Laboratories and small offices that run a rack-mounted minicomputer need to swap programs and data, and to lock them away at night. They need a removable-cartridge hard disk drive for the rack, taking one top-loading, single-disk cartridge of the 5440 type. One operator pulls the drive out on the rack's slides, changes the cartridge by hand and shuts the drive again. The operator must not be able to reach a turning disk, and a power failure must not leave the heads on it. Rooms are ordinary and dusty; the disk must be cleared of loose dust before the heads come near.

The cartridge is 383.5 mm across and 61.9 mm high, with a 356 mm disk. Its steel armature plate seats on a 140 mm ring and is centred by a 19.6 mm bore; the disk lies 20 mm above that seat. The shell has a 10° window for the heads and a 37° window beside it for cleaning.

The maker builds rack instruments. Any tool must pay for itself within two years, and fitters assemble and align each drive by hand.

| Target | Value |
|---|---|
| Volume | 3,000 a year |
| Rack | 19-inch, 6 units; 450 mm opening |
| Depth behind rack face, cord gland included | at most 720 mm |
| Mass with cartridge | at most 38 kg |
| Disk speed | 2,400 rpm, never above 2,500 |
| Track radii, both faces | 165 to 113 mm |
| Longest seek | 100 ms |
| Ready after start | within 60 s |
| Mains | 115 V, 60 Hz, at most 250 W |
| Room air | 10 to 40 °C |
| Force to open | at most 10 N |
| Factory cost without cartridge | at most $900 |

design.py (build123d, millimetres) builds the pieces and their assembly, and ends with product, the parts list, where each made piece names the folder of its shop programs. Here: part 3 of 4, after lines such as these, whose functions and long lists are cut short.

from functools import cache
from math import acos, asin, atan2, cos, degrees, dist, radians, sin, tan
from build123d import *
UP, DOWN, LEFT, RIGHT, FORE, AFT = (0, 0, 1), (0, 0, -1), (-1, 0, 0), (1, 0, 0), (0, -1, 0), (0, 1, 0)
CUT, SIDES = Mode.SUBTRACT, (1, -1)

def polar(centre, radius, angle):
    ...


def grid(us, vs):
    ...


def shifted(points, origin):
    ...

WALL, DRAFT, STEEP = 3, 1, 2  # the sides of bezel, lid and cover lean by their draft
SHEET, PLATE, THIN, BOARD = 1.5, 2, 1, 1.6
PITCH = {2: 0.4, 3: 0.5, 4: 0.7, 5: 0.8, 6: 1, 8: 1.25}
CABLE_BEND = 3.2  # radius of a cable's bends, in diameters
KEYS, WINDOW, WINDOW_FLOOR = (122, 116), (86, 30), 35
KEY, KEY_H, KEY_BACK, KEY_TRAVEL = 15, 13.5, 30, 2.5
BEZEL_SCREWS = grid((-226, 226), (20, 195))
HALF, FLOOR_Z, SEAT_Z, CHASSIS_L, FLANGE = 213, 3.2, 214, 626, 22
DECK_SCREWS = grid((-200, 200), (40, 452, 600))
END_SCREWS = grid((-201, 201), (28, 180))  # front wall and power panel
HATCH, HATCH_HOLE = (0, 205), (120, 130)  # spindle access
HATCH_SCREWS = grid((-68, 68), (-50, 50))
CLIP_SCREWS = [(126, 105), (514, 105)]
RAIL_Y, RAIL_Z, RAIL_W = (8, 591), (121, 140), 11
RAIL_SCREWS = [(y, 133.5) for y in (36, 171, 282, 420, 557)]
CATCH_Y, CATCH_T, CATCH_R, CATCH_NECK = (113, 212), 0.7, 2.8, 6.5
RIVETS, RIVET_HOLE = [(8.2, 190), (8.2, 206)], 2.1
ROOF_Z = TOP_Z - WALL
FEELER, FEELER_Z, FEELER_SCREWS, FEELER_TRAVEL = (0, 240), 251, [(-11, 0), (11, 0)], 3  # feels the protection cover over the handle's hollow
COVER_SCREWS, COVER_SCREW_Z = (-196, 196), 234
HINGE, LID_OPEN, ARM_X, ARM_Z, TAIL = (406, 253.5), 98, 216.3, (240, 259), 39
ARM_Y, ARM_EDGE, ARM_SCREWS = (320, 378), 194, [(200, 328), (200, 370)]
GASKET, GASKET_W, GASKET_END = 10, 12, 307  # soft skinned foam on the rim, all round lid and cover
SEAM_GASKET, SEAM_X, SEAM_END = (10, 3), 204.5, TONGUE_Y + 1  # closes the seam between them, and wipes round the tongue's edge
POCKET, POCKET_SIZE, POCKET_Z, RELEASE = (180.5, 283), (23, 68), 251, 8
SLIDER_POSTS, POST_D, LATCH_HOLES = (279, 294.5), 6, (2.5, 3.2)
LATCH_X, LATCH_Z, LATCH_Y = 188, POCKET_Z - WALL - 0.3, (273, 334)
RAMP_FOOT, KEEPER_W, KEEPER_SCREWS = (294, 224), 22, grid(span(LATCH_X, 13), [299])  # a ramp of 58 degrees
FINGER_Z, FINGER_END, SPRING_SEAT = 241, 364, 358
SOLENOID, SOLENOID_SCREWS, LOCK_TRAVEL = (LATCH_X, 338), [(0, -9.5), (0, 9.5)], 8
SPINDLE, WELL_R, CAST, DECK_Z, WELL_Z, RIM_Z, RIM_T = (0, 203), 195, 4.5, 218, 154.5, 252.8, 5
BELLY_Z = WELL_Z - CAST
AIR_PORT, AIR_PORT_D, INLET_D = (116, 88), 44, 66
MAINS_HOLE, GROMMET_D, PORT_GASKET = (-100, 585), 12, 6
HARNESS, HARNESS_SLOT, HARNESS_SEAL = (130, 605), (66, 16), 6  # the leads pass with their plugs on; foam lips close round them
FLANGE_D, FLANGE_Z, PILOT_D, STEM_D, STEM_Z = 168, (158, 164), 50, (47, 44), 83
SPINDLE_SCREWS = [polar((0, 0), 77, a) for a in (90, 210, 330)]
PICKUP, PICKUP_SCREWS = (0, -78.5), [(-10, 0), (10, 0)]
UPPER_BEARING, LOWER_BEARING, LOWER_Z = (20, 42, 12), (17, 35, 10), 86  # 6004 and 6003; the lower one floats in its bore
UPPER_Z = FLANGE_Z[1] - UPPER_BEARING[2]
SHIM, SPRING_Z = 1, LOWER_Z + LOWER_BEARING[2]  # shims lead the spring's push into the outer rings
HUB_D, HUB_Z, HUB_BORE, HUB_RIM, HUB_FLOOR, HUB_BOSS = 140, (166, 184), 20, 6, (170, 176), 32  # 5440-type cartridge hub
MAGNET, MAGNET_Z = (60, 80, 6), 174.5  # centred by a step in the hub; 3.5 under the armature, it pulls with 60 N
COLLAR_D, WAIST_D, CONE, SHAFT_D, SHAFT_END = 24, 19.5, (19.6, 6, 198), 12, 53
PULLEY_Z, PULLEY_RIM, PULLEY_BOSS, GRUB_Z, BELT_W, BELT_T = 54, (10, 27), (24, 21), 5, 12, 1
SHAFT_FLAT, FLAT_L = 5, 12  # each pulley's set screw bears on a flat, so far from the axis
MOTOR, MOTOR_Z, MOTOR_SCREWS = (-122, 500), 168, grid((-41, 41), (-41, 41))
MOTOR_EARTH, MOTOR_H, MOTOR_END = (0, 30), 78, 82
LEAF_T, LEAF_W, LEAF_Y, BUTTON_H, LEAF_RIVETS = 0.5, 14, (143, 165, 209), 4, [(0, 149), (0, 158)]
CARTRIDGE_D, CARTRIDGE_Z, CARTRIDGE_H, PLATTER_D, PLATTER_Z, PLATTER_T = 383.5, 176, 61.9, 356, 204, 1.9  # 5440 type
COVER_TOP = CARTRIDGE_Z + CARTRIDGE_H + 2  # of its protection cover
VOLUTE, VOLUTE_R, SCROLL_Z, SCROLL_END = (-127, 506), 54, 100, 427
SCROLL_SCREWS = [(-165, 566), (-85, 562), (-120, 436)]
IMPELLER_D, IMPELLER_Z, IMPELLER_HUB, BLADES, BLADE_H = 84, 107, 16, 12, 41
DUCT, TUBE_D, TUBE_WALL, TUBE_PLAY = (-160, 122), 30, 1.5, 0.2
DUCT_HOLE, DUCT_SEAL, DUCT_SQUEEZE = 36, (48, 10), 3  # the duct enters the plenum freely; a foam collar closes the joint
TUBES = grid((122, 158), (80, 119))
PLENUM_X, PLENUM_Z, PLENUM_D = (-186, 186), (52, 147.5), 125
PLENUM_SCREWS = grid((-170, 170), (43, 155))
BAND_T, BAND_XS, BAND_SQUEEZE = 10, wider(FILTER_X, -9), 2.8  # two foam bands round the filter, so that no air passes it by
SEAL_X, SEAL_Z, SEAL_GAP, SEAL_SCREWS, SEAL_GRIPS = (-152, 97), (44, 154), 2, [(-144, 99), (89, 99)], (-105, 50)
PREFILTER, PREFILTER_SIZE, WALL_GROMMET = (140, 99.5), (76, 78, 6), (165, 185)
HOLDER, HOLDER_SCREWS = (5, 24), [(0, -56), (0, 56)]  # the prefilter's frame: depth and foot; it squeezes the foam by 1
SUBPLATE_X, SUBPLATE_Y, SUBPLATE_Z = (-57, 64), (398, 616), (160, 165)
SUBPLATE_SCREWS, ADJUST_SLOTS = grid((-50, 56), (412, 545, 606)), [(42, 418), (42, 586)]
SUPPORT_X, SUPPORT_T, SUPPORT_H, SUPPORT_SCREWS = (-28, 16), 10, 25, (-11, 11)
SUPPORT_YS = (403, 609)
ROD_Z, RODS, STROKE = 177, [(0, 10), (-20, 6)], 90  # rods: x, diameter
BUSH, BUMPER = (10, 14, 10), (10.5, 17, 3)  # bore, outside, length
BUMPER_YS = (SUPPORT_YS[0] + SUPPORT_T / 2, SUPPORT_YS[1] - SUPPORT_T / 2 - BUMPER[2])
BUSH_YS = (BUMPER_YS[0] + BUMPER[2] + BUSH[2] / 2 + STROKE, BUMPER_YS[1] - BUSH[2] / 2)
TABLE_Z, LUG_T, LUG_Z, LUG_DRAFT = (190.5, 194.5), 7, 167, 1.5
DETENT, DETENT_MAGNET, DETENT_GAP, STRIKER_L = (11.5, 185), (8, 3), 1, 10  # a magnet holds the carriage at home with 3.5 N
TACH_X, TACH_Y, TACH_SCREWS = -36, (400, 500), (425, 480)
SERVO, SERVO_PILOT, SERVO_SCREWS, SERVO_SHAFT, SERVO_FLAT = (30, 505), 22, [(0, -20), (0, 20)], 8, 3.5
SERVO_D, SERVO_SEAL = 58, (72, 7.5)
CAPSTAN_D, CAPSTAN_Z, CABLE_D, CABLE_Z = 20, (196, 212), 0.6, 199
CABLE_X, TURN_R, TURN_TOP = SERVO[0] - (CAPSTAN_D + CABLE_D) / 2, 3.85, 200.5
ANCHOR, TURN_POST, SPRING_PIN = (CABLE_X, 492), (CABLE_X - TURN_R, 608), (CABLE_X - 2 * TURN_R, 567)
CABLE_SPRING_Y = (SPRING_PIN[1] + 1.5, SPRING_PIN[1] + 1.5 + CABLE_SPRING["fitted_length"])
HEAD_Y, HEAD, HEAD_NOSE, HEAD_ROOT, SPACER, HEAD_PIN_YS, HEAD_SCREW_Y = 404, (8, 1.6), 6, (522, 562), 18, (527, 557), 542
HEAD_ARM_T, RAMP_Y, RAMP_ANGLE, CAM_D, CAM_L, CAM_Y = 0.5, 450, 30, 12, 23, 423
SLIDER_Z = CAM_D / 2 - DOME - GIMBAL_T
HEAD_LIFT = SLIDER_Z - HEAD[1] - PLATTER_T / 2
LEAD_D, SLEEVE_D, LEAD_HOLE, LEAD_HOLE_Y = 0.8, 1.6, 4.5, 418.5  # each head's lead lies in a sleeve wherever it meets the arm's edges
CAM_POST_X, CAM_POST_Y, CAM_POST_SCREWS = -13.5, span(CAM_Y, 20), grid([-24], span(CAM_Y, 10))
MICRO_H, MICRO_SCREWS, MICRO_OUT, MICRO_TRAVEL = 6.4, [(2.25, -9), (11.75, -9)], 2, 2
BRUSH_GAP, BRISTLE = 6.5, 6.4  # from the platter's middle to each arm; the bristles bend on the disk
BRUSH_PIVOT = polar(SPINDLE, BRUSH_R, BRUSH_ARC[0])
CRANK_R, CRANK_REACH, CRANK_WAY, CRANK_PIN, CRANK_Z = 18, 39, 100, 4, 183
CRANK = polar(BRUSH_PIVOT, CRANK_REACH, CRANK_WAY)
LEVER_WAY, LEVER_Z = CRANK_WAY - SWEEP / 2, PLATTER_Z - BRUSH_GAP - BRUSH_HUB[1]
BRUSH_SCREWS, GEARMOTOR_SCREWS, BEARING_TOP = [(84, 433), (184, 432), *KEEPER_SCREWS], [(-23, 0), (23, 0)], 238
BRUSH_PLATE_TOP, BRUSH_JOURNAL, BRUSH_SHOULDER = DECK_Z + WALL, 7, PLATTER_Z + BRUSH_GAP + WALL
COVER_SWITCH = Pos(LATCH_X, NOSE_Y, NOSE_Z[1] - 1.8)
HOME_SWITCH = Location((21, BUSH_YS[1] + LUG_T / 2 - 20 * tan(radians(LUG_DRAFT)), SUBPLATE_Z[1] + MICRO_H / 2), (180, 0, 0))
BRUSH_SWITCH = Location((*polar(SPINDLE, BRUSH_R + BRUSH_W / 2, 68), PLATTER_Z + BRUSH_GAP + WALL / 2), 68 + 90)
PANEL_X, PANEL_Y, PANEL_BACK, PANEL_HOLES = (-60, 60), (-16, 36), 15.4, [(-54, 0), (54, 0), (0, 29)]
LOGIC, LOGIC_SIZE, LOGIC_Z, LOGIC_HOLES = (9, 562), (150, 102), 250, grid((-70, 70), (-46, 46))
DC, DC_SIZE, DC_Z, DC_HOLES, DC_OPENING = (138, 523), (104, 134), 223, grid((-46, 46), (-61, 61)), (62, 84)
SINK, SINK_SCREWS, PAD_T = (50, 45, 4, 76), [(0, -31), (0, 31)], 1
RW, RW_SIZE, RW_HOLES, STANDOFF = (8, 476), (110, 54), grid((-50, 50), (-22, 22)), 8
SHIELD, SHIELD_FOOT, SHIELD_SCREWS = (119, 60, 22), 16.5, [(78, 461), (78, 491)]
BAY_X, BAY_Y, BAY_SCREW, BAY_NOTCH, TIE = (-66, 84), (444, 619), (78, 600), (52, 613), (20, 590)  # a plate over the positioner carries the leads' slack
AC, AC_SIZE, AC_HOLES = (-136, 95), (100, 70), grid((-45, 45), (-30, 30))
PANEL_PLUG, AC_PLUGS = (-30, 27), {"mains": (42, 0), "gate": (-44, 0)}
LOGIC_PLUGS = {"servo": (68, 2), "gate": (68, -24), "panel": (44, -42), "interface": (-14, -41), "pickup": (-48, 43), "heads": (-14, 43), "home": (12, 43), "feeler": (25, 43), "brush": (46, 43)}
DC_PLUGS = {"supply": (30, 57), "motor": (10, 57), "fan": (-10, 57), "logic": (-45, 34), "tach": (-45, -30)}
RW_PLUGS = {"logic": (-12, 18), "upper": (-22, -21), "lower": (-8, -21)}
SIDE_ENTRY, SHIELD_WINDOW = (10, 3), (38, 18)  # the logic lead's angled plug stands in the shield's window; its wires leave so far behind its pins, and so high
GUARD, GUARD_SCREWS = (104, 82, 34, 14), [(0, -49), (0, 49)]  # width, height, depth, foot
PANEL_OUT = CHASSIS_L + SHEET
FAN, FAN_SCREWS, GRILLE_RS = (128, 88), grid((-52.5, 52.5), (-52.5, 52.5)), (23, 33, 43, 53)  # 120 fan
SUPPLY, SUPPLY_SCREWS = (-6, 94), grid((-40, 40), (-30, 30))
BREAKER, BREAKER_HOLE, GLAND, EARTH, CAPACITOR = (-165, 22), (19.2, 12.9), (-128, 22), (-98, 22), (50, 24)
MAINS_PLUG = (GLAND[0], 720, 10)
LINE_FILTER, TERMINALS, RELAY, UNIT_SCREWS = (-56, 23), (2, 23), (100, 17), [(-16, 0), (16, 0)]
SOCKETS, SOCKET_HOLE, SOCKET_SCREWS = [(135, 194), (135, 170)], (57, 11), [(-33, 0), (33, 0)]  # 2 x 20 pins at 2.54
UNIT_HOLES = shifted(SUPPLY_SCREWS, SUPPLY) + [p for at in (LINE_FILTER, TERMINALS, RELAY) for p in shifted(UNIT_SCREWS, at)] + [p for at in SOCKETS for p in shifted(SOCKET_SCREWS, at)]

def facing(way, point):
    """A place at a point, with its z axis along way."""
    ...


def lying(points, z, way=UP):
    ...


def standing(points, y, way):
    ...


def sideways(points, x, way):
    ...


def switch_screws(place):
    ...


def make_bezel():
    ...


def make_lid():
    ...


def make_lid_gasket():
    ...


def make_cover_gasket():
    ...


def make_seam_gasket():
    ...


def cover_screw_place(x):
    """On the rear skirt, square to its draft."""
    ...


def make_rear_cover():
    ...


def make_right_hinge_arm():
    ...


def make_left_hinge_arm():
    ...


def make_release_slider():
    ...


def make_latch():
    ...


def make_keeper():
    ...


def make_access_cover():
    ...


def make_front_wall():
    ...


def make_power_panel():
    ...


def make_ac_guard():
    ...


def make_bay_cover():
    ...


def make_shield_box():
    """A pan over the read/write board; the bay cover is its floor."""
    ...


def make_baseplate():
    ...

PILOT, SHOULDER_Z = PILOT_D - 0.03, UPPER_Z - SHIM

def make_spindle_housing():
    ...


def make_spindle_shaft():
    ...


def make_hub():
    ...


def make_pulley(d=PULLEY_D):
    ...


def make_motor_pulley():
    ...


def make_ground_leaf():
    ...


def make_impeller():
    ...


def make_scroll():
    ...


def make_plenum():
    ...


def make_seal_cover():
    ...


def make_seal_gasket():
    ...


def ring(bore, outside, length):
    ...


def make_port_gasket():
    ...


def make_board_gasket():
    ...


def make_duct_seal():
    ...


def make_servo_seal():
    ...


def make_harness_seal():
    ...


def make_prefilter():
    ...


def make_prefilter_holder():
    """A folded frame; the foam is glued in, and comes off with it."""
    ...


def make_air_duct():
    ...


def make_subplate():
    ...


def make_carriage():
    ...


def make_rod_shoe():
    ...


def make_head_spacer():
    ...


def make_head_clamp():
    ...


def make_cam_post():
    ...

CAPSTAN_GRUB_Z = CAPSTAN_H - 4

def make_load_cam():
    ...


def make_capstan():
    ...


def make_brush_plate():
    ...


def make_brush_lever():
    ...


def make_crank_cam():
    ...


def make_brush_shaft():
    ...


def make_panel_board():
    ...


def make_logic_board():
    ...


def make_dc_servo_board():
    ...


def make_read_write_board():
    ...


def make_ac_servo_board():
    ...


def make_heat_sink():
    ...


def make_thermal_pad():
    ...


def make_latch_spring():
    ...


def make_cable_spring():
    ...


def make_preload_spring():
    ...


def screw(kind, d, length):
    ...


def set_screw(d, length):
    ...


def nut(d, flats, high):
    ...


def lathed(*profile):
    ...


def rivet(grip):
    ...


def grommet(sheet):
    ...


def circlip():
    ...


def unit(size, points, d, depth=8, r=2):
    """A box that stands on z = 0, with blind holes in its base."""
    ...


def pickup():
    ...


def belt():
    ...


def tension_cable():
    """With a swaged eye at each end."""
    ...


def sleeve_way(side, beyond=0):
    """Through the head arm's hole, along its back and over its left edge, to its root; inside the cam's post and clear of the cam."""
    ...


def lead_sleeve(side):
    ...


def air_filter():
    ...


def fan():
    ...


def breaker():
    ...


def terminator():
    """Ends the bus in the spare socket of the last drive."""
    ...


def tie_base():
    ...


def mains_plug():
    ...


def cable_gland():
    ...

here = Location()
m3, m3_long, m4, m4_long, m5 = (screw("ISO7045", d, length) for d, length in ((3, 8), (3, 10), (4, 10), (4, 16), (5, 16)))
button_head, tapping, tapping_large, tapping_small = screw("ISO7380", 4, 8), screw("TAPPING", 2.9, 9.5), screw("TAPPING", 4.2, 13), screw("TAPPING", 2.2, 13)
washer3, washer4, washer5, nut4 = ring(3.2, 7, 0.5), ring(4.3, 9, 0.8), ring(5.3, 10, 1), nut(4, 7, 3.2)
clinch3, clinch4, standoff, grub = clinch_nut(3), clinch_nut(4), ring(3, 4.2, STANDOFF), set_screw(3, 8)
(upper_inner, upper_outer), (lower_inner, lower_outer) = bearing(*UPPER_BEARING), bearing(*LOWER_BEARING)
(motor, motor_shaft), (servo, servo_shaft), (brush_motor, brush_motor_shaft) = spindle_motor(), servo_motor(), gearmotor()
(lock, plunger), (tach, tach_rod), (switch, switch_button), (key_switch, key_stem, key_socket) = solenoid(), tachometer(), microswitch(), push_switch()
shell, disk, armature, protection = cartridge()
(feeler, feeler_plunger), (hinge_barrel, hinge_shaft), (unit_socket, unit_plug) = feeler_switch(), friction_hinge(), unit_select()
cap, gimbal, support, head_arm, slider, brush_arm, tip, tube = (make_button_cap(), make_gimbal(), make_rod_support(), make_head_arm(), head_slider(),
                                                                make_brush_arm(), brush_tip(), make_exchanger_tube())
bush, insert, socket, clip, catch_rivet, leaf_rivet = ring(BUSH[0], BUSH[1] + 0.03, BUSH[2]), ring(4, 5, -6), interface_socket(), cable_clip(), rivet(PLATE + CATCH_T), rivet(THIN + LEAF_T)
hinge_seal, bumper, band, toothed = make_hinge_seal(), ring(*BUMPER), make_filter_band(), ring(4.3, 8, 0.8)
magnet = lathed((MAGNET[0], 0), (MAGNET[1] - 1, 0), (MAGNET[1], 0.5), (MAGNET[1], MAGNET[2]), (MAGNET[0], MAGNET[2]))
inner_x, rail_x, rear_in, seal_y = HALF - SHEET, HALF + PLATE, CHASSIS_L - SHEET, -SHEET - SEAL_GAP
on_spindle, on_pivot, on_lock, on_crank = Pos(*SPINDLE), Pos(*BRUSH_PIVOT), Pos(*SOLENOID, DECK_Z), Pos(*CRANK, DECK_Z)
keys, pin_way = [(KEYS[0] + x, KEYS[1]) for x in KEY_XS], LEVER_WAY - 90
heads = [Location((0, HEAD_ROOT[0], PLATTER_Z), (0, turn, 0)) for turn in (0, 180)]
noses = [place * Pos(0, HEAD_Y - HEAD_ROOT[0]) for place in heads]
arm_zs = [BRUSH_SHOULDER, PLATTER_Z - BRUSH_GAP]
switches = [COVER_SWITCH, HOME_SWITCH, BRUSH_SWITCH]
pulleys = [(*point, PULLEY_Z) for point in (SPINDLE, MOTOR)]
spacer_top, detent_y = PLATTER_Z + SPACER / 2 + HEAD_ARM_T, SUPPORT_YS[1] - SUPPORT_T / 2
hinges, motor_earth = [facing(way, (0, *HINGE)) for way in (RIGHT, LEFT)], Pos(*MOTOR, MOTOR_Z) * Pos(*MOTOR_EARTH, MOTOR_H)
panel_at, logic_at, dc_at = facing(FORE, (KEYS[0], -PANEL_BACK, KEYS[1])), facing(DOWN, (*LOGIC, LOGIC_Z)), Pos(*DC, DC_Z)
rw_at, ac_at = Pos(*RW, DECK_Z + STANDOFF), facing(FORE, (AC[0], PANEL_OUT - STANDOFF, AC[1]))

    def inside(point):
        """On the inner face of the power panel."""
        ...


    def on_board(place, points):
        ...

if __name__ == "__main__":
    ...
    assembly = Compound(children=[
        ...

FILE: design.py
        *[Pos(side * (HALF + x), y, RAIL_Z[0] + PLATE + CATCH_T) * catch_rivet for side in SIDES for x, y in RIVETS],  # Catch rivet
        *[place * button_head for place in sideways(RAIL_SCREWS, rail_x, RIGHT) + sideways(RAIL_SCREWS, -rail_x, LEFT)],  # Rail screw
        *[place * Rot(0, 0, -90) * clip for place in sideways(CLIP_SCREWS, inner_x, LEFT)],  # Cable clip
        *[place * button_head for place in sideways(CLIP_SCREWS, HALF, RIGHT)],  # Clip screw
        *[place * nut4 for place in sideways(CLIP_SCREWS, inner_x - 2, LEFT)],  # Clip nut
        Pos(*HATCH, FLOOR_Z - THIN) * make_access_cover(),  # Access cover-1
        *[place * button_head for place in lying(shifted(HATCH_SCREWS, HATCH), FLOOR_Z - THIN, DOWN)],  # Access screw
        here * make_ground_leaf(),  # Ground leaf-1
        *[place * leaf_rivet for place in lying(LEAF_RIVETS, FLOOR_Z + LEAF_T)],  # Leaf rivet
        Pos(*SPINDLE, SHAFT_END - BUTTON_H) * ring(0, 9, BUTTON_H),  # Ground button-1

        here * make_baseplate(),  # Baseplate-1
        *[place * m4 for place in lying(DECK_SCREWS, DECK_Z)],  # Baseplate screw
        Pos(*HARNESS, DECK_Z) * make_harness_seal(),  # Harness seal-1
        Pos(*MAINS_HOLE, BELLY_Z) * grommet(CAST),  # Motor grommet-1
        Pos(*AIR_PORT, BELLY_Z - PORT_GASKET) * make_port_gasket(),  # Port gasket-1
        on_spindle * make_spindle_housing(),  # Spindle housing-1
        *[place * washer5 for place in lying(shifted(SPINDLE_SCREWS, SPINDLE), FLANGE_Z[1])],  # Spindle washer
        *[place * m5 for place in lying(shifted(SPINDLE_SCREWS, SPINDLE), FLANGE_Z[1] + 1)],  # Spindle screw
        Pos(*SPINDLE, UPPER_Z) * upper_outer,  # Upper bearing outer-1
        Pos(*SPINDLE, UPPER_Z) * upper_inner,  # Upper bearing inner-1
        Pos(*SPINDLE, FLANGE_Z[1]) * circlip(),  # Bearing circlip-1
        Pos(*SPINDLE, LOWER_Z) * lower_outer,  # Lower bearing outer-1
        Pos(*SPINDLE, LOWER_Z) * lower_inner,  # Lower bearing inner-1
        Pos(*SPINDLE, SPRING_Z) * ring(25, LOWER_BEARING[1] - 0.2, SHIM),  # Lower shim-1
        Pos(*SPINDLE, SPRING_Z + SHIM) * make_preload_spring(),  # Preload spring-1
        Pos(*SPINDLE, SHOULDER_Z) * ring(30, UPPER_BEARING[1] - 0.2, SHIM),  # Upper shim-1
        on_spindle * make_spindle_shaft(),  # Spindle shaft-1
        on_spindle * make_hub(),  # Hub-1
        Pos(*SPINDLE, MAGNET_Z) * magnet,  # Magnet-1
        on_spindle * Pos(*PICKUP, FLANGE_Z[1]) * pickup(),  # Sector transducer-1
        *[on_spindle * place * m3 for place in lying(shifted(PICKUP_SCREWS, PICKUP), FLANGE_Z[1] + 2)],  # Transducer screw
        Pos(*MOTOR, MOTOR_Z) * motor,  # Spindle motor-1
        Pos(*MOTOR, MOTOR_Z) * motor_shaft,  # Motor shaft-1
        *[place * washer5 for place in lying(shifted(MOTOR_SCREWS, MOTOR), MOTOR_Z + 4)],  # Motor washer
        *[place * m5 for place in lying(shifted(MOTOR_SCREWS, MOTOR), MOTOR_Z + 5)],  # Motor screw
        Pos(*MOTOR, IMPELLER_Z) * make_impeller(),  # Impeller-1
        Pos(*MOTOR, IMPELLER_Z) * ring(SHAFT_D - 0.1, 22, -0.4),  # Impeller retainer-1
        here * make_scroll(),  # Scroll-1
        *[place * m4 for place in lying(SCROLL_SCREWS, BELLY_Z - WALL, DOWN)],  # Scroll screw
        facing(FORE, (DUCT[0], SCROLL_END + 2, DUCT[1])) * make_air_duct(),  # Air duct-1
        facing(AFT, (DUCT[0], PLENUM_D - DUCT_SQUEEZE, DUCT[1])) * make_duct_seal(),  # Duct seal-1
        Pos(pulleys[0]) * make_pulley(),  # Pulley-1
        Pos(pulleys[1]) * make_motor_pulley(),  # Motor pulley-1
        *[Pos(point) * facing(RIGHT, (SHAFT_FLAT + 6, 0, GRUB_Z)) * set_screw(5, 6) for point in pulleys],  # Pulley set screw
        Pos(0, 0, PULLEY_Z + sum(PULLEY_RIM) / 2) * belt(),  # Belt-1

        here * make_subplate(),  # Subplate-1
        *[place * washer4 for place in lying(SUBPLATE_SCREWS, SUBPLATE_Z[1])],  # Positioner washer
        *[place * m4_long for place in lying(SUBPLATE_SCREWS, SUBPLATE_Z[1] + 0.8)],  # Positioner screw
        *[Pos(0, y, SUBPLATE_Z[1]) * support for y in SUPPORT_YS],  # Rod support
        *[place * m4_long for place in lying(grid(SUPPORT_SCREWS, SUPPORT_YS), SUBPLATE_Z[0], DOWN)],  # Support screw
        facing(AFT, (RODS[0][0], SUBPLATE_Y[0], ROD_Z)) * ring(0, RODS[0][1] - 0.03, 216),  # Guide rod-1
        facing(AFT, (RODS[1][0], SUBPLATE_Y[0], ROD_Z)) * ring(0, RODS[1][1] - 0.02, 216),  # Steady rod-1
        *[Pos(x, y, ROD_Z + d / 2 + 8 - 0.015) * grub for x, d in RODS for y in SUPPORT_YS],  # Rod set screw
        *[place * bumper for y in BUMPER_YS for place in standing([(RODS[0][0], ROD_Z)], y, AFT)],  # Bumper
        Pos(*SERVO, SUBPLATE_Z[0]) * servo,  # Servo motor-1
        Pos(*SERVO, SUBPLATE_Z[0]) * servo_shaft,  # Servo shaft-1
        *[place * m4 for place in lying(shifted(SERVO_SCREWS, SERVO), SUBPLATE_Z[1])],  # Servo screw
        Pos(*SERVO, SUBPLATE_Z[0] - SERVO_SEAL[1]) * make_servo_seal(),  # Servo seal-1
        Pos(*SERVO, CAPSTAN_Z[0]) * make_capstan(),  # Capstan-1
        facing(RIGHT, (SERVO[0] + SERVO_FLAT + 6, SERVO[1], CAPSTAN_Z[0] + CAPSTAN_GRUB_Z)) * set_screw(3, 6),  # Capstan set screw-1
        here * make_carriage(),  # Carriage-1
        *[facing(AFT, (RODS[0][0], y - BUSH[2] / 2, ROD_Z)) * bush for y in BUSH_YS],  # Bush
        facing(FORE, (RODS[1][0], BUSH_YS[1] + LUG_T / 2, ROD_Z)) * make_rod_shoe(),  # Rod shoe-1
        facing(FORE, (DETENT[0], detent_y, DETENT[1])) * ring(0, *DETENT_MAGNET),  # Home magnet-1
        facing(FORE, (DETENT[0], detent_y - DETENT_MAGNET[1] - DETENT_GAP, DETENT[1])) * ring(0, DETENT_MAGNET[0], STRIKER_L),  # Striker-1
        Pos(0, 0, CABLE_Z) * tension_cable(),  # Tension cable-1
        Pos(*ANCHOR, CABLE_Z + CABLE_D / 2) * washer3,  # Cable washer-1
        Pos(*TURN_POST, TURN_TOP) * washer4,  # Post washer-1
        *[place * m3 for place in lying([ANCHOR], CABLE_Z + CABLE_D / 2 + 0.5) + lying([TURN_POST], TURN_TOP + 0.8)],  # Cable screw
        Pos(*SPRING_PIN, TABLE_Z[0]) * lathed((0, 0), (3, 0), (3, 8), (2, 8), (2, 9), (3, 9), (3, 12), (0, 12)),  # Spring pin-1
        facing(AFT, (SPRING_PIN[0], CABLE_SPRING_Y[0], CABLE_Z)) * make_cable_spring(),  # Cable spring-1
        Pos(TACH_X, 0, 0) * tach,  # Tachometer-1
        Pos(TACH_X, 0, 0) * tach_rod,  # Tachometer rod-1
        *[place * m3_long for place in lying(grid([TACH_X], TACH_SCREWS) + CAM_POST_SCREWS, SUBPLATE_Z[0], DOWN)],  # Subplate screw
        here * make_cam_post(),  # Cam post-1
        *[place * clinch3 for place in lying(CAM_POST_SCREWS, SUBPLATE_Z[1] + PLATE)],  # Cam post nut
        facing(RIGHT, (CAM_POST_X, CAM_Y, PLATTER_Z)) * make_load_cam(),  # Load cam-1
        facing(LEFT, (CAM_POST_X - PLATE, CAM_Y, PLATTER_Z)) * tapping,  # Cam screw-1
        heads[0] * make_head_spacer(),  # Head spacer-1
        *[place * head_arm for place in heads],  # Head arm
        *[place * Pos(0, 0, CAM_D / 2 + HEAD_ARM_T) * rivet(HEAD_ARM_T) for place in noses],  # Load button
        *[place * gimbal for place in noses],  # Gimbal
        *[place * slider for place in noses],  # Head slider
        here * lead_sleeve(1),  # Upper lead sleeve-1
        here * lead_sleeve(-1),  # Lower lead sleeve-1
        *[Pos(0, y, TABLE_Z[0] + 0.5) * ring(0, 3, 24) for y in HEAD_PIN_YS],  # Head pin
        Pos(0, HEAD_ROOT[0], spacer_top) * make_head_clamp(),  # Head clamp-1
        Pos(0, HEAD_SCREW_Y, spacer_top + SHEET) * screw("ISO7380", 3, 25),  # Head screw-1
        *[place * switch for place in switches],  # Switch
        *[place * switch_button for place in switches],  # Switch button
        *[place * screw("ISO7045", 2, 12) for place in lying(switch_screws(HOME_SWITCH), SUBPLATE_Z[1] + MICRO_H)],  # Home switch screw

        here * make_brush_plate(),  # Brush plate-1
        *[place * m4 for place in lying(BRUSH_SCREWS[:2], BRUSH_PLATE_TOP)],  # Brush plate screw
        on_crank * brush_motor,  # Brush motor-1
        on_crank * Rot(0, 0, pin_way) * brush_motor_shaft,  # Brush motor shaft-1
        *[place * m3 for place in lying(shifted(GEARMOTOR_SCREWS, CRANK), BRUSH_PLATE_TOP)],  # Brush motor screw
        Location((*CRANK, CRANK_Z), pin_way) * make_crank_cam(),  # Crank cam-1
        on_pivot * make_brush_shaft(),  # Brush shaft-1
        *[Pos(*BRUSH_PIVOT, z) * brush_arm for z in arm_zs],  # Brush arm
        *[Pos(*BRUSH_PIVOT, z) * tip for z in (PLATTER_Z + BRUSH_GAP - BRISTLE, arm_zs[1])],  # Brush tip
        Location((*BRUSH_PIVOT, LEVER_Z), LEVER_WAY) * make_brush_lever(),  # Brush lever-1
        *[place * tapping_small for place in lying(switch_screws(COVER_SWITCH), COVER_SWITCH.position.Z + MICRO_H / 2)
          + lying(switch_screws(BRUSH_SWITCH), BRUSH_SWITCH.position.Z - MICRO_H / 2, DOWN)],  # Switch screw
        on_lock * lock,  # Lock solenoid-1
        on_lock * plunger,  # Lock plunger-1
        Pos(*SOLENOID, BRUSH_PLATE_TOP) * make_keeper(),  # Keeper-1
        *[place * m3_long for place in lying(shifted(SOLENOID_SCREWS, SOLENOID), BRUSH_PLATE_TOP + PLATE)],  # Solenoid screw
        *[place * screw("ISO7380", 4, 12) for place in lying(KEEPER_SCREWS, BRUSH_PLATE_TOP + PLATE)],  # Keeper screw

        facing(FORE, (0, 0, 0)) * make_front_wall(),  # Front wall-1
        *[place * m4 for place in standing(END_SCREWS, -SHEET, FORE) + standing(END_SCREWS, PANEL_OUT, AFT)],  # Wall screw
        *[place * clinch4 for place in standing(SEAL_SCREWS, 0, AFT)],  # Wall nut
        facing(FORE, (WALL_GROMMET[0], 0, WALL_GROMMET[1])) * grommet(SHEET),  # Wall grommet-1
        here * make_plenum(),  # Plenum-1
        *[place * tapping_large for place in standing(PLENUM_SCREWS, -SHEET, FORE)],  # Plenum screw
        *[place * tube for place in standing(TUBES, -SHEET, AFT)],  # Exchanger tube
        here * air_filter(),  # Filter-1
        *[facing(RIGHT, (x - BAND_T / 2, 0, 0)) * band for x in BAND_XS],  # Filter band
        facing(FORE, (0, seal_y, 0)) * make_seal_cover(),  # Seal cover-1
        facing(FORE, (0, seal_y + 3, 0)) * make_seal_gasket(),  # Seal gasket-1
        *[place * m4 for place in standing(SEAL_SCREWS, seal_y - WALL, FORE)],  # Seal screw
        facing(FORE, (PREFILTER[0], -SHEET, PREFILTER[1])) * make_prefilter(),  # Prefilter-1
        facing(FORE, (PREFILTER[0], -SHEET, PREFILTER[1])) * make_prefilter_holder(),  # Prefilter holder-1
        *[place * tapping_large for place in standing(shifted(HOLDER_SCREWS, PREFILTER), -SHEET - THIN, FORE)],  # Holder screw

        facing(FORE, (0, PANEL_OUT, 0)) * make_power_panel(),  # Power panel-1
        inside(FAN) * fan(),  # Fan-1
        *[place * screw("TAPPING", 4.8, 13) for place in standing(shifted(FAN_SCREWS, FAN), PANEL_OUT, AFT)],  # Fan screw
        inside(SUPPLY) * unit((129, 97, 30), SUPPLY_SCREWS, 3),  # Power supply-1
        inside(LINE_FILTER) * unit((52, 30, 28), UNIT_SCREWS, 3),  # Line filter-1
        inside(TERMINALS) * unit((48, 22, 20), UNIT_SCREWS, 3),  # Terminal block-1
        inside(RELAY) * unit((44, 14, 30), UNIT_SCREWS, 3),  # Interlock relay-1

        *[inside(point) * socket for point in SOCKETS],  # Interface socket
        inside(SOCKETS[1]) * terminator(),  # Terminator-1
        *[place * screw("ISO7380", 3, 6) for place in standing(UNIT_HOLES, PANEL_OUT, AFT)],  # Unit screw
        inside(CAPACITOR) * lathed((0, -10), (8, -10), (8, 0), (28, 0), (28, 55), (0, 55)),  # Motor capacitor-1
        *[place * nut(8, 13, 4) for place in standing([CAPACITOR], PANEL_OUT, AFT)],  # Capacitor nut
        *[place * breaker() for place in standing([BREAKER], PANEL_OUT, AFT)],  # Breaker
        *[place * cable_gland() for place in standing([GLAND], PANEL_OUT, AFT)],  # Cord gland
        inside(GLAND) * nut(16, 24, 8),  # Gland nut-1
        facing(AFT, MAINS_PLUG) * mains_plug(),  # Mains plug-1
        *[place * ring(0, 4, 12) for place in standing([EARTH], PANEL_OUT, FORE)],  # Earth stud
        *[place * toothed for place in (inside(EARTH), inside(EARTH) * Pos(0, 0, 4), motor_earth)],  # Earth washer
        *[inside(EARTH) * Pos(0, 0, z) * nut4 for z in (0.8, 4.8)],  # Earth nut
        motor_earth * Pos(0, 0, 0.8) * screw("ISO7045", 4, 8),  # Earth screw-1
        *[place * standoff for place in standing(shifted(AC_HOLES, AC), PANEL_OUT, FORE) + lying(shifted(RW_HOLES, RW), DECK_Z)],  # Standoff
        ac_at * make_ac_servo_board(),  # AC servo board-1
        inside(AC) * make_ac_guard(),  # AC guard-1
        *[place * clinch4 for place in standing(shifted(GUARD_SCREWS, AC), CHASSIS_L - THIN, FORE)],  # Guard nut
        *[place * m4 for place in standing(shifted(GUARD_SCREWS, AC), PANEL_OUT, AFT)],  # Guard screw
        Pos(0, 0, DECK_Z) * make_bay_cover(),  # Bay cover-1
        Pos(*TIE, DECK_Z + THIN) * tie_base(),  # Tie base-1
        Pos(*RW, DECK_Z + THIN) * make_shield_box(),  # Shield box-1
        *[place * m4 for place in lying(SHIELD_SCREWS, DECK_Z + 2 * THIN) + lying([BAY_SCREW], DECK_Z + THIN)],  # Shield screw
        rw_at * make_read_write_board(),  # Read write board-1
        *[place * m3 for place in on_board(ac_at, AC_HOLES) + on_board(rw_at, RW_HOLES)],  # Standoff screw
        Pos(*DC, DECK_Z) * make_board_gasket(),  # Board gasket-1
        dc_at * make_dc_servo_board(),  # DC servo board-1
        Pos(*DC, DC_Z - PAD_T) * make_thermal_pad(),  # Thermal pad-1
        Pos(*DC, DC_Z - PAD_T) * make_heat_sink(),  # Heat sink-1
        *[place * m4 for place in on_board(dc_at, SINK_SCREWS + DC_HOLES)],  # Servo board screw

        on_spindle * shell,  # Cartridge shell-1
        on_spindle * disk,  # Disk-1
        on_spindle * armature,  # Armature plate-1
        on_spindle * protection,  # Protection cover-1
        here * make_lid(),  # Lid-1
        Pos(0, 0, ROOF_Z - GASKET) * make_lid_gasket(),  # Lid gasket-1
        *[facing(RIGHT, (x, 0, 0)) * hinge_seal for x in (SEAM_X, -SEAM_X - GASKET)],  # Hinge seal
        Pos(0, 0, ROOF_Z - SEAM_GASKET[1]) * make_seam_gasket(),  # Seam gasket-1
        Pos(*FEELER, FEELER_Z) * feeler,  # Feeler switch-1
        Pos(*FEELER, FEELER_Z) * feeler_plunger,  # Feeler plunger-1
        *[place * tapping for place in lying(shifted(FEELER_SCREWS, FEELER), FEELER_Z - 2, DOWN)],  # Feeler screw
        here * make_right_hinge_arm(),  # Right hinge arm-1
        here * make_left_hinge_arm(),  # Left hinge arm-1
        *[place * tapping_large for side in SIDES for place in lying([(side * x, y) for x, y in ARM_SCREWS], ARM_Z[0], DOWN)],  # Hinge screw
        *[place * hinge_barrel for place in hinges],  # Hinge barrel
        *[place * hinge_shaft for place in hinges],  # Hinge shaft
        Pos(POCKET[0], 0, POCKET_Z) * make_release_slider(),  # Release slider-1
        here * make_latch(),  # Latch-1
        facing(DOWN, (POCKET[0], SLIDER_POSTS[0], LATCH_Z - PLATE)) * screw("TAPPING", 2.2, 6.5),  # Short latch screw-1
        facing(DOWN, (POCKET[0], SLIDER_POSTS[1], LATCH_Z - PLATE)) * tapping,  # Latch screw-1
        facing(AFT, (LATCH_X, LATCH_Y[1], FINGER_Z)) * make_latch_spring(),  # Latch spring-1
        here * make_rear_cover(),  # Rear cover-1
        Pos(0, 0, ROOF_Z - GASKET) * make_cover_gasket(),  # Cover gasket-1
        *[cover_screw_place(x) * m4 for x in COVER_SCREWS],  # Cover screw
        logic_at * make_logic_board(),  # Logic board-1
        here * make_bezel(),  # Bezel-1
        *[place * insert for place in standing(BEZEL_SCREWS, -SHEET, AFT)],  # Insert
        *[place * button_head for place in standing(BEZEL_SCREWS, 0, AFT)],  # Bezel screw
        panel_at * make_panel_board(),  # Panel board-1
        *[place * tapping for place in on_board(logic_at, LOGIC_HOLES) + standing(shifted(PANEL_HOLES, KEYS), -PANEL_BACK, AFT)],  # Board screw
        *[place * key_switch for place in standing(keys[::3], -PANEL_BACK - BOARD, FORE)],  # Push switch
        *[place * key_stem for place in standing(keys[::3], -PANEL_BACK - BOARD, FORE)],  # Push switch stem
        *[place * unit_socket for place in standing(keys[1:2], -PANEL_BACK - BOARD, FORE)],  # Unit socket
        *[place * unit_plug for place in standing(keys[1:2], -PANEL_BACK - BOARD, FORE)],  # Unit plug
        *[place * key_socket for place in standing(keys[2:3], -PANEL_BACK - BOARD, FORE)],  # Lens socket
        *[place * cap for place in standing(keys, -KEY_BACK, FORE)],  # Button cap
    ])

    def named(text):
        """'Hub, Bush:1-2' is Hub-1, Bush-1 and Bush-2."""
        items = [item.partition(":") for item in text.split(", ")]
        return [f"{name}-{n}" for name, _, numbers in items for ends in [(numbers or "1").split("-")] for n in range(int(ends[0]), int(ends[-1]) + 1)]

    def put(text, way=UP, travel=40, **how):
        return {"put": [text] if text[0] == "@" else named(text), "from": way, "travel": travel, **how}

    def group(name, first, *steps):
        return {"group": name, "steps": [{"put": named(first)}, *steps]}

    def join(how, text, to):
        return [[copy, named(to)[0], how] for copy in named(text)]

    def made(material, finish, text, **more):
        return {name: {"folder": name.lower().replace(" ", "_"), "material": material, "finish": finish, **more} for name in text.split(", ")}

    def bought(what, text, **more):
        return {name: {"bought": what, **more} for name in text.split(", ")}

    def tapped(d, points, start, end):
        return [{"male": False, "d": d, "pitch": PITCH[d], "from": [x, y, start], "to": [x, y, end]} for x, y in points]

    def joint(name, kind, at, axis, on="frame", **more):
        return {"name": name, "type": kind, "on": on, "moves": name, "at": list(at), "axis": list(axis), **more}

    def stop(name, at, text):
        return {"joint": name, "at": at, "between": named(text)}

    def cable(d, colour, *points, moving=0, on="carriage"):
        """Through points; the first so many ride on a moving body."""
        points = [Vector(point) for point in points]
        ways = [(after - before).normalized() for before, after in zip([points[0], *points], [*points[1:], points[-1]])]
        return {"d": d, "finish": colour, "through": [[on if n < moving else "frame", list(point), list(way)] for n, (point, way) in enumerate(zip(points, ways))]}

    def bent(d, colour, *corners, moving=0):
        """Straight from corner to corner, and round each in an arc; the first so many ride on the carriage."""
        run = FilletPolyline(*corners, radius=CABLE_BEND * d).wire().order_edges()
        places = [[(run[0], 0)], *[[(arc, t) for t in (0, 1 / 3, 2 / 3, 1)] for arc in run[1::2]], [(run[-1], 1)]]
        return {"d": d, "finish": colour, "through": [["carriage" if n < moving else "frame", list(edge @ t), list(edge % t)] for n, corner in enumerate(places) for edge, t in corner]}

    def pair(d, colour, *points, **how):
        """A lead and its return, side by side."""
        return [cable(d, shade, *[Vector(point) + Vector(1, 1, 1) * side * 0.4 * d for point in points], **how) for side, shade in zip(SIDES, (colour, "black rubber"))]

    def out_of(place, plug, way=1, clear=16):
        """Leaves a board's connector, to so far from the board; with way -1 it arrives there."""
        return [(place * Pos(*plug, BOARD + z)).position for z in (5, clear)][::way]

    def down(x, above=12, below=10):
        """Through the deck's slot, so far off its middle."""
        return [(HARNESS[0] + x, HARNESS[1], z) for z in (DECK_Z + above, SEAT_Z - below)]

    def rear(unit_at, depth, x=0, z=0):
        """A terminal of a unit on the power panel, and a point in front of it."""
        return [(unit_at[0] + x, CHASSIS_L - depth - ahead, unit_at[1] + z) for ahead in (0, 10)]

    def to_motor(x, y):
        """Up through the floor's grommet, so far off its middle."""
        u, v = MAINS_HOLE[0] + x, MAINS_HOLE[1] + y
        return [(u, v, BELLY_Z - 10), (u, v, WELL_Z + 12), (u - 8 + 3 * x, 565, 195 + 4 * y), (*polar(MOTOR, 45, 80 - 5 * x), 200 + 5 * y)]

    def logic(name, lane=0):
        """From the logic board in a service loop across the bay cover, to the tie."""
        start = out_of(logic_at, LOGIC_PLUGS[name])
        across = BAY_X[0] + 16 if start[0].X > 0 else BAY_X[1] - 16
        return [*start, (across, TIE[1] - 35 + lane, DECK_Z + 7), (TIE[0], TIE[1] + lane, DECK_Z + 8)]

    def through_notch(x):
        return [(BAY_NOTCH[0] + x, BAY_NOTCH[1], DECK_Z + z) for z in (5, -5)]

    LIVE, NEUTRAL, EARTHED, DIRECT, SIGNAL = "black rubber", "white rubber", "green rubber", "red rubber", "grey rubber"
    cord_end = rear(GLAND, 8)
    clips = [(inner_x - 5, y + run, z - 11) for (y, z), run in zip(CLIP_SCREWS[::-1], (25, -25))]
    bus = [rear(point, 15)[0] for point in SOCKETS]
    rw_plug = [(rw_at * Pos(*RW_PLUGS["logic"]) * Pos(0, SIDE_ENTRY[0] + y, BOARD + SIDE_ENTRY[1])).position for y in (18, 0)]
    cables = [
        cable(8, LIVE, MAINS_PLUG, (GLAND[0], 700, MAINS_PLUG[2]), (GLAND[0], PANEL_OUT + 30, GLAND[1]), cord_end[0]),
        cable(2.5, LIVE, *cord_end, *rear(BREAKER, 15.5, 5)[::-1]),
        cable(2.5, EARTHED, *cord_end, (EARTH[0] - 10, 612, EARTH[1]), (EARTH[0] - 3, CHASSIS_L - 1, EARTH[1])),
        cable(2.5, NEUTRAL, *cord_end, (-105, 596, 14), *rear(LINE_FILTER, 28, -18, -7)[::-1]),
        cable(2.5, LIVE, *rear(BREAKER, 15.5, -5), (-125, 590, 30), *rear(LINE_FILTER, 28, -18, 7)[::-1]),
        *[cable(2.5, colour, *rear(LINE_FILTER, 28, 18, z), *rear(TERMINALS, 20, x, -6)[::-1]) for colour, x, z in ((LIVE, -17, 7), (NEUTRAL, -6, -7))],
        *[cable(2.5, colour, *rear(TERMINALS, 20, x, 6), *rear(SUPPLY, 30, x, -40)[::-1]) for colour, x in ((LIVE, -17), (NEUTRAL, -6))],
        cable(2.5, LIVE, *rear(TERMINALS, 20, -17), (20, 562, 14), (70, 562, 14), *rear(RELAY, 30, -14)[::-1]),
        *[cable(2.5, colour, *start, (-60, 584, 70 + z), (-77, 600, AC[1] + z), (-82, 612, AC[1] + z), out_of(ac_at, (AC_PLUGS["mains"][0], z))[0])
          for colour, start, z in ((LIVE, [*rear(RELAY, 30, -5), (76, 566, 44), (20, 574, 52)], 0), (NEUTRAL, rear(TERMINALS, 20, -6), 7.5))],
        *[cable(2, colour, out_of(ac_at, (AC_PLUGS["mains"][0], z))[0], (-82, 612, AC[1] + z), (-78, 586, AC[1] + z + 8), *to_motor(x, 1.2)) for colour, x, z in ((LIVE, -1.2, -7.5), (NEUTRAL, 1.2, 7.5))],
        *[cable(2, DIRECT, *rear(CAPACITOR, 55, 5 * x), (20 + 5 * x, 556, 40), (-80 + 5 * x, 578, 100), *to_motor(x, -1.2)) for x in (-1.2, 1.2)],
        cable(2, EARTHED, (EARTH[0] + 3, CHASSIS_L - 5, EARTH[1]), (-86, 604, 30), (-76, 574, 105), *to_motor(0, 0)[:2], (-112, 560, 240), (motor_earth * Pos(0, 3, 1)).position),
        *pair(1.8, DIRECT, *out_of(dc_at, DC_PLUGS["supply"]), *down(27), (140, 590, 156), *rear(SUPPLY, 30, 50, 36)[::-1]),
        *pair(1.8, DIRECT, *out_of(dc_at, DC_PLUGS["motor"]), *down(21), (130, 575, 150), (75, 520, 104), (SERVO[0] + SERVO_D / 2, SERVO[1], 100)),
        *pair(1, DIRECT, *out_of(dc_at, DC_PLUGS["fan"]), *down(15), (FAN[0], 608, FAN[1] + 60)),
        *pair(1, SIGNAL, *out_of(dc_at, DC_PLUGS["tach"]), (84, 511, 230), (-45, 511, 222), (-59, 500, 222), (-57, 442, 222), (-52, 436, 200), (TACH_X - 6.5, 432, ROD_Z)),
        bent(5, SIGNAL, *out_of(logic_at, LOGIC_PLUGS["servo"], clear=26), (-42, 551, 222), (-42, 587, 226), (TIE[0], TIE[1] - 3, 226), (75, 574, 229), (130, 575, 231), (133, 541, 251),
             *out_of(dc_at, DC_PLUGS["logic"], -1, 26)),
        bent(9, SIGNAL, out_of(logic_at, LOGIC_PLUGS["interface"], clear=11)[1], (28, 614, 238), (75, 614, 240), (bus[0][0], 602, 240), bus[0]),
        cable(9, SIGNAL, *bus),
        bent(4, SIGNAL, *out_of(logic_at, LOGIC_PLUGS["panel"], clear=23), (74, 592, 226), *down(-27, 25, 22), (195, 570, 150), *clips,
             (203, 60, 150), *[(WALL_GROMMET[0], y, WALL_GROMMET[1]) for y in (22, -20)], (104, -37, 176), *out_of(panel_at, PANEL_PLUG, -1, 21)),
        *[lead for n in (-1, 0) for lead in pair(  # the triac's gate, and the phase of the mains
            1, SIGNAL, *logic("gate", 2 * n), (96, 592 + n, 236), *down(3 * n - 19), (96, 590, 165 + 3 * n), (86, 582, 132 + 3 * n), (-70, 578, 75 + 3 * n),
            (-194, 586, 85 + 3 * n), (-194, 606, AC[1] + 5 * n), out_of(ac_at, (AC_PLUGS["gate"][0], 5 * n + 2.5))[0])],
        *pair(1, DIRECT, *logic("gate", 2), (100, 591, 236), *down(-16), (120, 590, 160), (114, 584, 60), *rear(RELAY, 30, 10)[::-1]),
        *pair(1, DIRECT, *logic("brush", 4), (104, 591, 234), *down(-13), (130, 590, 190), (190, 580, 185), (195, 400, 180), (SOLENOID[0], SOLENOID[1] + 13, DECK_Z - 18)),
        *pair(1, DIRECT, *logic("brush", 5), *through_notch(3), (62, 580, 205), (62, 432, 200), (90, 414, 200), (*polar(CRANK, 17.5, 150), DECK_Z - 14)),
        *pair(1, SIGNAL, *logic("brush", 6), *through_notch(0), (58, 580, 208), (58, 432, 206), (BRUSH_SWITCH * Pos(7, -12)).position),
        *pair(1, SIGNAL, *logic("brush", -6), (74, 520, 227), (76, 445, 228), (168, 385, 226), (174, 296, 227), (177, 280, 229), (186, 268, 232), (COVER_SWITCH * Pos(7, -12)).position),
        *pair(1, SIGNAL, (FEELER[0], FEELER[1] + 5, FEELER_Z - 5), *[(x, y, COVER_TOP + 3) for x, y in ((14, 255), (100, 300), (100, 378))], (90, 412, 232), (73, 445, 231), (72, 520, 230),
              *logic("feeler", -7)[::-1], moving=4, on="lid"),
        *pair(1, SIGNAL, *logic("home", 7), *through_notch(-3), (48, 610, 180), (HOME_SWITCH * Pos(17, -7)).position),
        *pair(1.4, SIGNAL, *logic("pickup", -2), (-58, 530, 225), (-58, 442, 225), (-54, 425, 195), (-51, 402, 174), (-50, 380, 160), (-96, 225, 158), (-70, 130, 158), (-20, 108, 160),
              (0, SPINDLE[1] + PICKUP[1] - 4.5, HUB_Z[0] + 3)),
        bent(4.5, SIGNAL, *out_of(logic_at, LOGIC_PLUGS["heads"], clear=24.5), (48, 522, 224), (48, 566, 229), (TIE[0], TIE[1] - 9, 227), (-34, 576, 229), (-34, 524, 231), *rw_plug),

        *[bent(LEAD_D, DIRECT, *[(0, y, PLATTER_Z + side * (SLIDER_Z - HEAD[1] / 2)) for y in (HEAD_Y + HEAD[0] / 2, LEAD_HOLE_Y - 3.4)], *sleeve_way(side, beyond=7)[1:], (-28, 546, PLATTER_Z + side * 5),
               (-46, 470, 206 + side), (-44, 436, 214 + side), (-7 - side, 436, 229), (-7 - side, 449, 230), out_of(rw_at, RW_PLUGS[name])[0], moving=11) for name, side in (("upper", 1), ("lower", -1))],
        cable(CABLE_D, "stainless steel", *[(*polar(SERVO, (CAPSTAN_D + CABLE_D) / 2, 180 + 45 * n), CABLE_Z + CABLE_D * n / 8) for n in range(17)]),  # the two wraps on the capstan
    ]

    HEAD_DROP = round(degrees(HEAD_LIFT / (HEAD_ROOT[0] - HEAD_Y + HEAD[0] / 2)), 2)
    CABLE_RATIO = radians((CAPSTAN_D + CABLE_D) / 2)  # mm of carriage travel a degree
    UNLOCKED, LIFT_OUT = {"lock": -LOCK_TRAVEL}, 90
    OPEN = {**UNLOCKED, "release": RELEASE, "lid": LID_OPEN}
    HOUSING, TRIM, BLACK = "#d9d2bf plastic", "#3a3a3c plastic", "black plastic"

    product = {
        "name": "Removable cartridge hard disk drive",
        "yearly": 3000,
        "pieces": {
            **made("ABS V0", HOUSING, "Bezel, Lid, Rear cover"),
            **made("ABS V0", BLACK, "Plenum, Seal cover, Scroll, Brush plate"),
            **made("PC", "#f2efe4 plastic", "Button cap"),
            **made("acetal (POM)", TRIM, "Release slider"),
            **made("acetal (POM)", "white plastic", "Load cam, Crank cam, Rod shoe"),
            **made("PA6", BLACK, "Brush arm, Brush lever, Impeller"),
            **made("steel DC01", "zinc steel", "Chassis, Front wall, Power panel, Access cover, Side plate, Right rail, Left rail, Latch, Keeper, Cam post, Head clamp, AC guard, Bay cover, Shield box, Prefilter holder"),
            **made("structural steel S355", "zinc steel", "Right hinge arm, Left hinge arm"),
            **made("stainless spring steel 301", "stainless steel", "Right catch, Left catch, Head arm, Gimbal", flexible=True),
            **made("phosphor bronze", "bronze", "Ground leaf", flexible=True),
            **made("aluminium A380", "aluminium", "Baseplate, Spindle housing, Carriage"),
            **made("aluminium 5052-H32", "aluminium", "Subplate"),
            **made("aluminium 6061-T6", "aluminium", "Pulley, Motor pulley, Rod support, Head spacer"),
            **made("aluminium 6063-T6", "aluminium", "Exchanger tube, Air duct, Heat sink"),
            **made("stainless steel 420", "stainless steel", "Spindle shaft"),
            **made("free-cutting steel 11SMnPb30", "nickel", "Hub"),
            **made("stainless steel 303", "stainless steel", "Capstan, Brush shaft"),
            **made("spring steel", "steel", "Latch spring, Preload spring, Cable spring"),
            **made("foam", "dark grey foam", "Cover gasket"),  # soft polyurethane with a sealed skin
            **made("foam", "dark grey foam", "Lid gasket, Hinge seal, Seam gasket"),  # the same, but of a grade half as stiff, so that the latch slides easily
            **made("foam", "black foam", "Seal gasket, Port gasket, Board gasket, Filter band, Duct seal, Servo seal, Harness seal"),  # soft closed-cell EPDM
            **made("foam", "grey foam", "Prefilter"),  # open-cell, 20 pores an inch
            **made("silicone", "grey rubber", "Thermal pad"),
            **made("FR4", "green plastic", "Panel board, Logic board, DC servo board, Read write board, AC servo board"),
            **bought("ISO7045 M2x12", "Home switch screw"),
            **bought("ISO7045 M3x8 with nylon patch", "Transducer screw, Cable screw, Brush motor screw, Standoff screw"),
            **bought("ISO7045 M3x10 with nylon patch", "Subplate screw, Solenoid screw"),
            **bought("ISO7045 M4x10 with nylon patch", "Baseplate screw, Scroll screw, Servo screw, Brush plate screw, Wall screw, Seal screw, Guard screw, Shield screw, Servo board screw, Cover screw"),
            **bought("ISO7045 M4x16 with nylon patch", "Positioner screw, Support screw"),
            **bought("ISO7045 M5x16 with nylon patch", "Spindle screw, Motor screw"),
            **bought("ISO7380 M3x6 with nylon patch", "Side plate screw, Unit screw"),
            **bought("ISO7380 M4x8 with nylon patch", "Rail screw, Clip screw, Access screw, Bezel screw"),
            **bought("ISO7380 M4x12 with nylon patch", "Keeper screw"),
            **bought("ISO7380 M3x25 with nylon patch", "Head screw"),
            **bought("ISO7045 M4x8", "Earth screw"),
            **bought("ISO4026 M3x6 with nylon patch", "Capstan set screw"),
            **bought("ISO4026 M3x8 with nylon patch", "Rod set screw"),
            **bought("ISO4026 M5x6 with nylon patch", "Pulley set screw"),
            **bought("press-in friction hinge 8 mm, 0.9 N m", "Hinge barrel", finish="zinc steel", material="steel", grams=7),
            **bought("press-in friction hinge 8 mm, 0.9 N m", "Hinge shaft", finish="steel", material="steel", grams=4),
            **bought("TAPPING 2.2x13", "Switch screw"),
            **bought("TAPPING 2.2x6.5", "Short latch screw"),
            **bought("TAPPING 2.9x9.5", "Board screw, Cam screw, Latch screw, Feeler screw"),
            **bought("TAPPING 4.2x13", "Plenum screw, Hinge screw, Holder screw"),
            **bought("TAPPING 4.8x13", "Fan screw"),
            **bought("CLINCH M3", "Side plate nut, Cam post nut"),
            **bought("CLINCH M4", "Chassis nut, Wall nut, Guard nut"),
            **bought("STANDOFF M3x8", "Standoff"),
            **bought("STUD M4x12", "Earth stud"),
            **bought("INSERT M4x6", "Insert"),
            **bought("ISO4032 M4", "Clip nut, Earth nut"),
            **bought("ISO4035 M8", "Capacitor nut"),
            **bought("ISO4035 M16x1.5", "Gland nut"),
            **bought("ISO7089 M3", "Cable washer"),
            **bought("ISO7089 M4", "Positioner washer, Post washer"),
            **bought("serrated lock washer DIN 6798 A 4.3", "Earth washer", finish="zinc steel", material="spring steel", grams=0.2),
            **bought("ISO7089 M5", "Spindle washer, Motor washer"),
            **bought("ISO2338 3x24", "Head pin"),
            **bought("ISO2338 8x10", "Striker"),
            **bought("MAGNET 8x3", "Home magnet"),
            **bought("grooved pin with neck DIN 1469 3 x 12", "Spring pin", finish="steel", material="steel", grams=0.6),
            **bought("RIVET 2x0.5", "Load button"),
            **bought("RIVET 2x2.7", "Catch rivet"),
            **bought("RIVET 2x1.5", "Leaf rivet"),
            **bought("GLAND M16", "Cord gland"),
            **bought("shim ring DIN 988 30 x 42 x 1", "Upper shim", finish="steel", material="steel", grams=5),
            **bought("shim ring DIN 988 25 x 35 x 1", "Lower shim", finish="steel", material="steel", grams=4),
            **bought("internal circlip DIN 472 42 x 1.75", "Bearing circlip", finish="blackened steel", material="spring steel", grams=5, flexible=True),
            **bought("push-on retaining washer 12", "Impeller retainer", finish="blackened steel", material="spring steel", grams=1),
            **bought("BEARING 6004", "Upper bearing outer, Upper bearing inner"),
            **bought("BEARING 6003", "Lower bearing outer, Lower bearing inner"),
            **bought("sintered bronze bush 10 x 14 x 10", "Bush", finish="bronze", material="sintered bronze", grams=5),
            **bought("hardened and ground shaft 10 x 216", "Guide rod", finish="chrome", material="hardened shaft steel", grams=132),
            **bought("hardened and ground shaft 6 x 216", "Steady rod", finish="chrome", material="hardened shaft steel", grams=48),
            **bought("ground ferrite ring magnet 80 x 60 x 6", "Magnet", finish="dark grey paint", material="ferrite", grams=65),
            **bought("endless flat belt, woven polyester with CR faces, 12 x 1 x 775", "Belt", finish="black rubber", material="rubber CR", grams=12),
            **bought("stainless wire rope 0.6 mm, 7 x 19, with two swaged eyes", "Tension cable", finish="stainless steel", material="stainless steel 304", grams=0.4, flexible=True),
            **bought("rubber washer 10.5 x 17 x 3", "Bumper", finish="black rubber", material="rubber NBR", grams=0.6),
            **bought("carbon contact button 9 x 4", "Ground button", finish=BLACK, material="carbon", grams=0.5),
            **bought("ceramic read/write head slider with ferrite core", "Head slider", finish="white plastic", material="ceramic", grams=0.4),
            **bought("neoprene sleeve 0.8 x 1.6, cut to length", "Upper lead sleeve, Lower lead sleeve", finish="black rubber", material="rubber CR", grams=0.3),
            **bought("soft bristle strip", "Brush tip", finish="white plastic", material="felt", grams=0.5),
            **bought("reluctance pickup", "Sector transducer", finish=BLACK, grams=15),
            **bought("two-pole capacitor induction motor 115 V 90 W with thermal cut-out", "Spindle motor", finish="dark grey paint", grams=3345,
                     threads=tapped(4, [MOTOR_EARTH], MOTOR_H, MOTOR_H - 10)),
            **bought("two-pole capacitor induction motor 115 V 90 W with thermal cut-out", "Motor shaft", finish="steel", grams=170),
            **bought("DC servo motor 12 V 25 W with suppression capacitor", "Servo motor", finish="black paint", grams=800, threads=tapped(4, SERVO_SCREWS, 0, -8)),
            **bought("DC servo motor 12 V 25 W with suppression capacitor", "Servo shaft", finish="steel", grams=25),
            **bought("gearmotor 12 V 2 W 10 rpm with suppression capacitor", "Brush motor", finish="zinc steel", grams=70, threads=tapped(3, GEARMOTOR_SCREWS, 0, -3)),
            **bought("gearmotor 12 V 2 W 10 rpm with suppression capacitor", "Brush motor shaft", finish="steel", grams=3),
            **bought("pull solenoid 12 V 4 W with return spring", "Lock solenoid", finish="zinc steel", grams=55, threads=tapped(3, SOLENOID_SCREWS, 0, -6)),
            **bought("pull solenoid 12 V 4 W with return spring", "Lock plunger", finish="steel", grams=10),
            **bought("linear tachometer, 100 stroke", "Tachometer", finish=BLACK, grams=80, threads=tapped(3, grid([0], TACH_SCREWS), SUBPLATE_Z[1], SUBPLATE_Z[1] + 6)),
            **bought("linear tachometer, 100 stroke", "Tachometer rod", finish="steel", grams=10,
                     threads=[{"male": True, "d": 4, "pitch": 0.7, "from": [0, BUSH_YS[1] + 2.5, ROD_Z], "to": [0, BUSH_YS[1] - 6, ROD_Z]}]),
            **bought("subminiature microswitch 30 V 1 A", "Switch", finish=BLACK, grams=2),
            **bought("subminiature microswitch 30 V 1 A", "Switch button", finish="red plastic", grams=0.1),
            **bought("latching push switch 8.5 x 8.5", "Push switch, Push switch stem", finish=BLACK, grams=1),
            **bought("plunger switch 30 V 1 A, 3 travel", "Feeler switch", finish=BLACK, grams=3),
            **bought("plunger switch 30 V 1 A, 3 travel", "Feeler plunger", finish="white plastic", grams=0.2),
            **bought("lens holder 8.5 x 8.5", "Lens socket", finish=BLACK, grams=1),
            **bought("pin socket 2 x 2, 2.54", "Unit socket", finish=BLACK, grams=0.4),
            **bought("coding plug 2 x 2, 2.54, linked for unit 0, 1, 2 or 3", "Unit plug", finish=BLACK, grams=0.4),
            **bought("high-efficiency air filter 215 x 114.5 x 74 with pull strap", "Filter", finish="white plastic", material="glass-fibre paper", grams=350),
            **bought("fan 120 x 25, 12 V 4 W", "Fan", finish=BLACK, material="PBT-GF30", grams=160),

            **bought("enclosed power supply 90 to 254 V, 12 V 100 W", "Power supply", finish="aluminium", grams=600, threads=tapped(3, SUPPLY_SCREWS, 0, 8)),
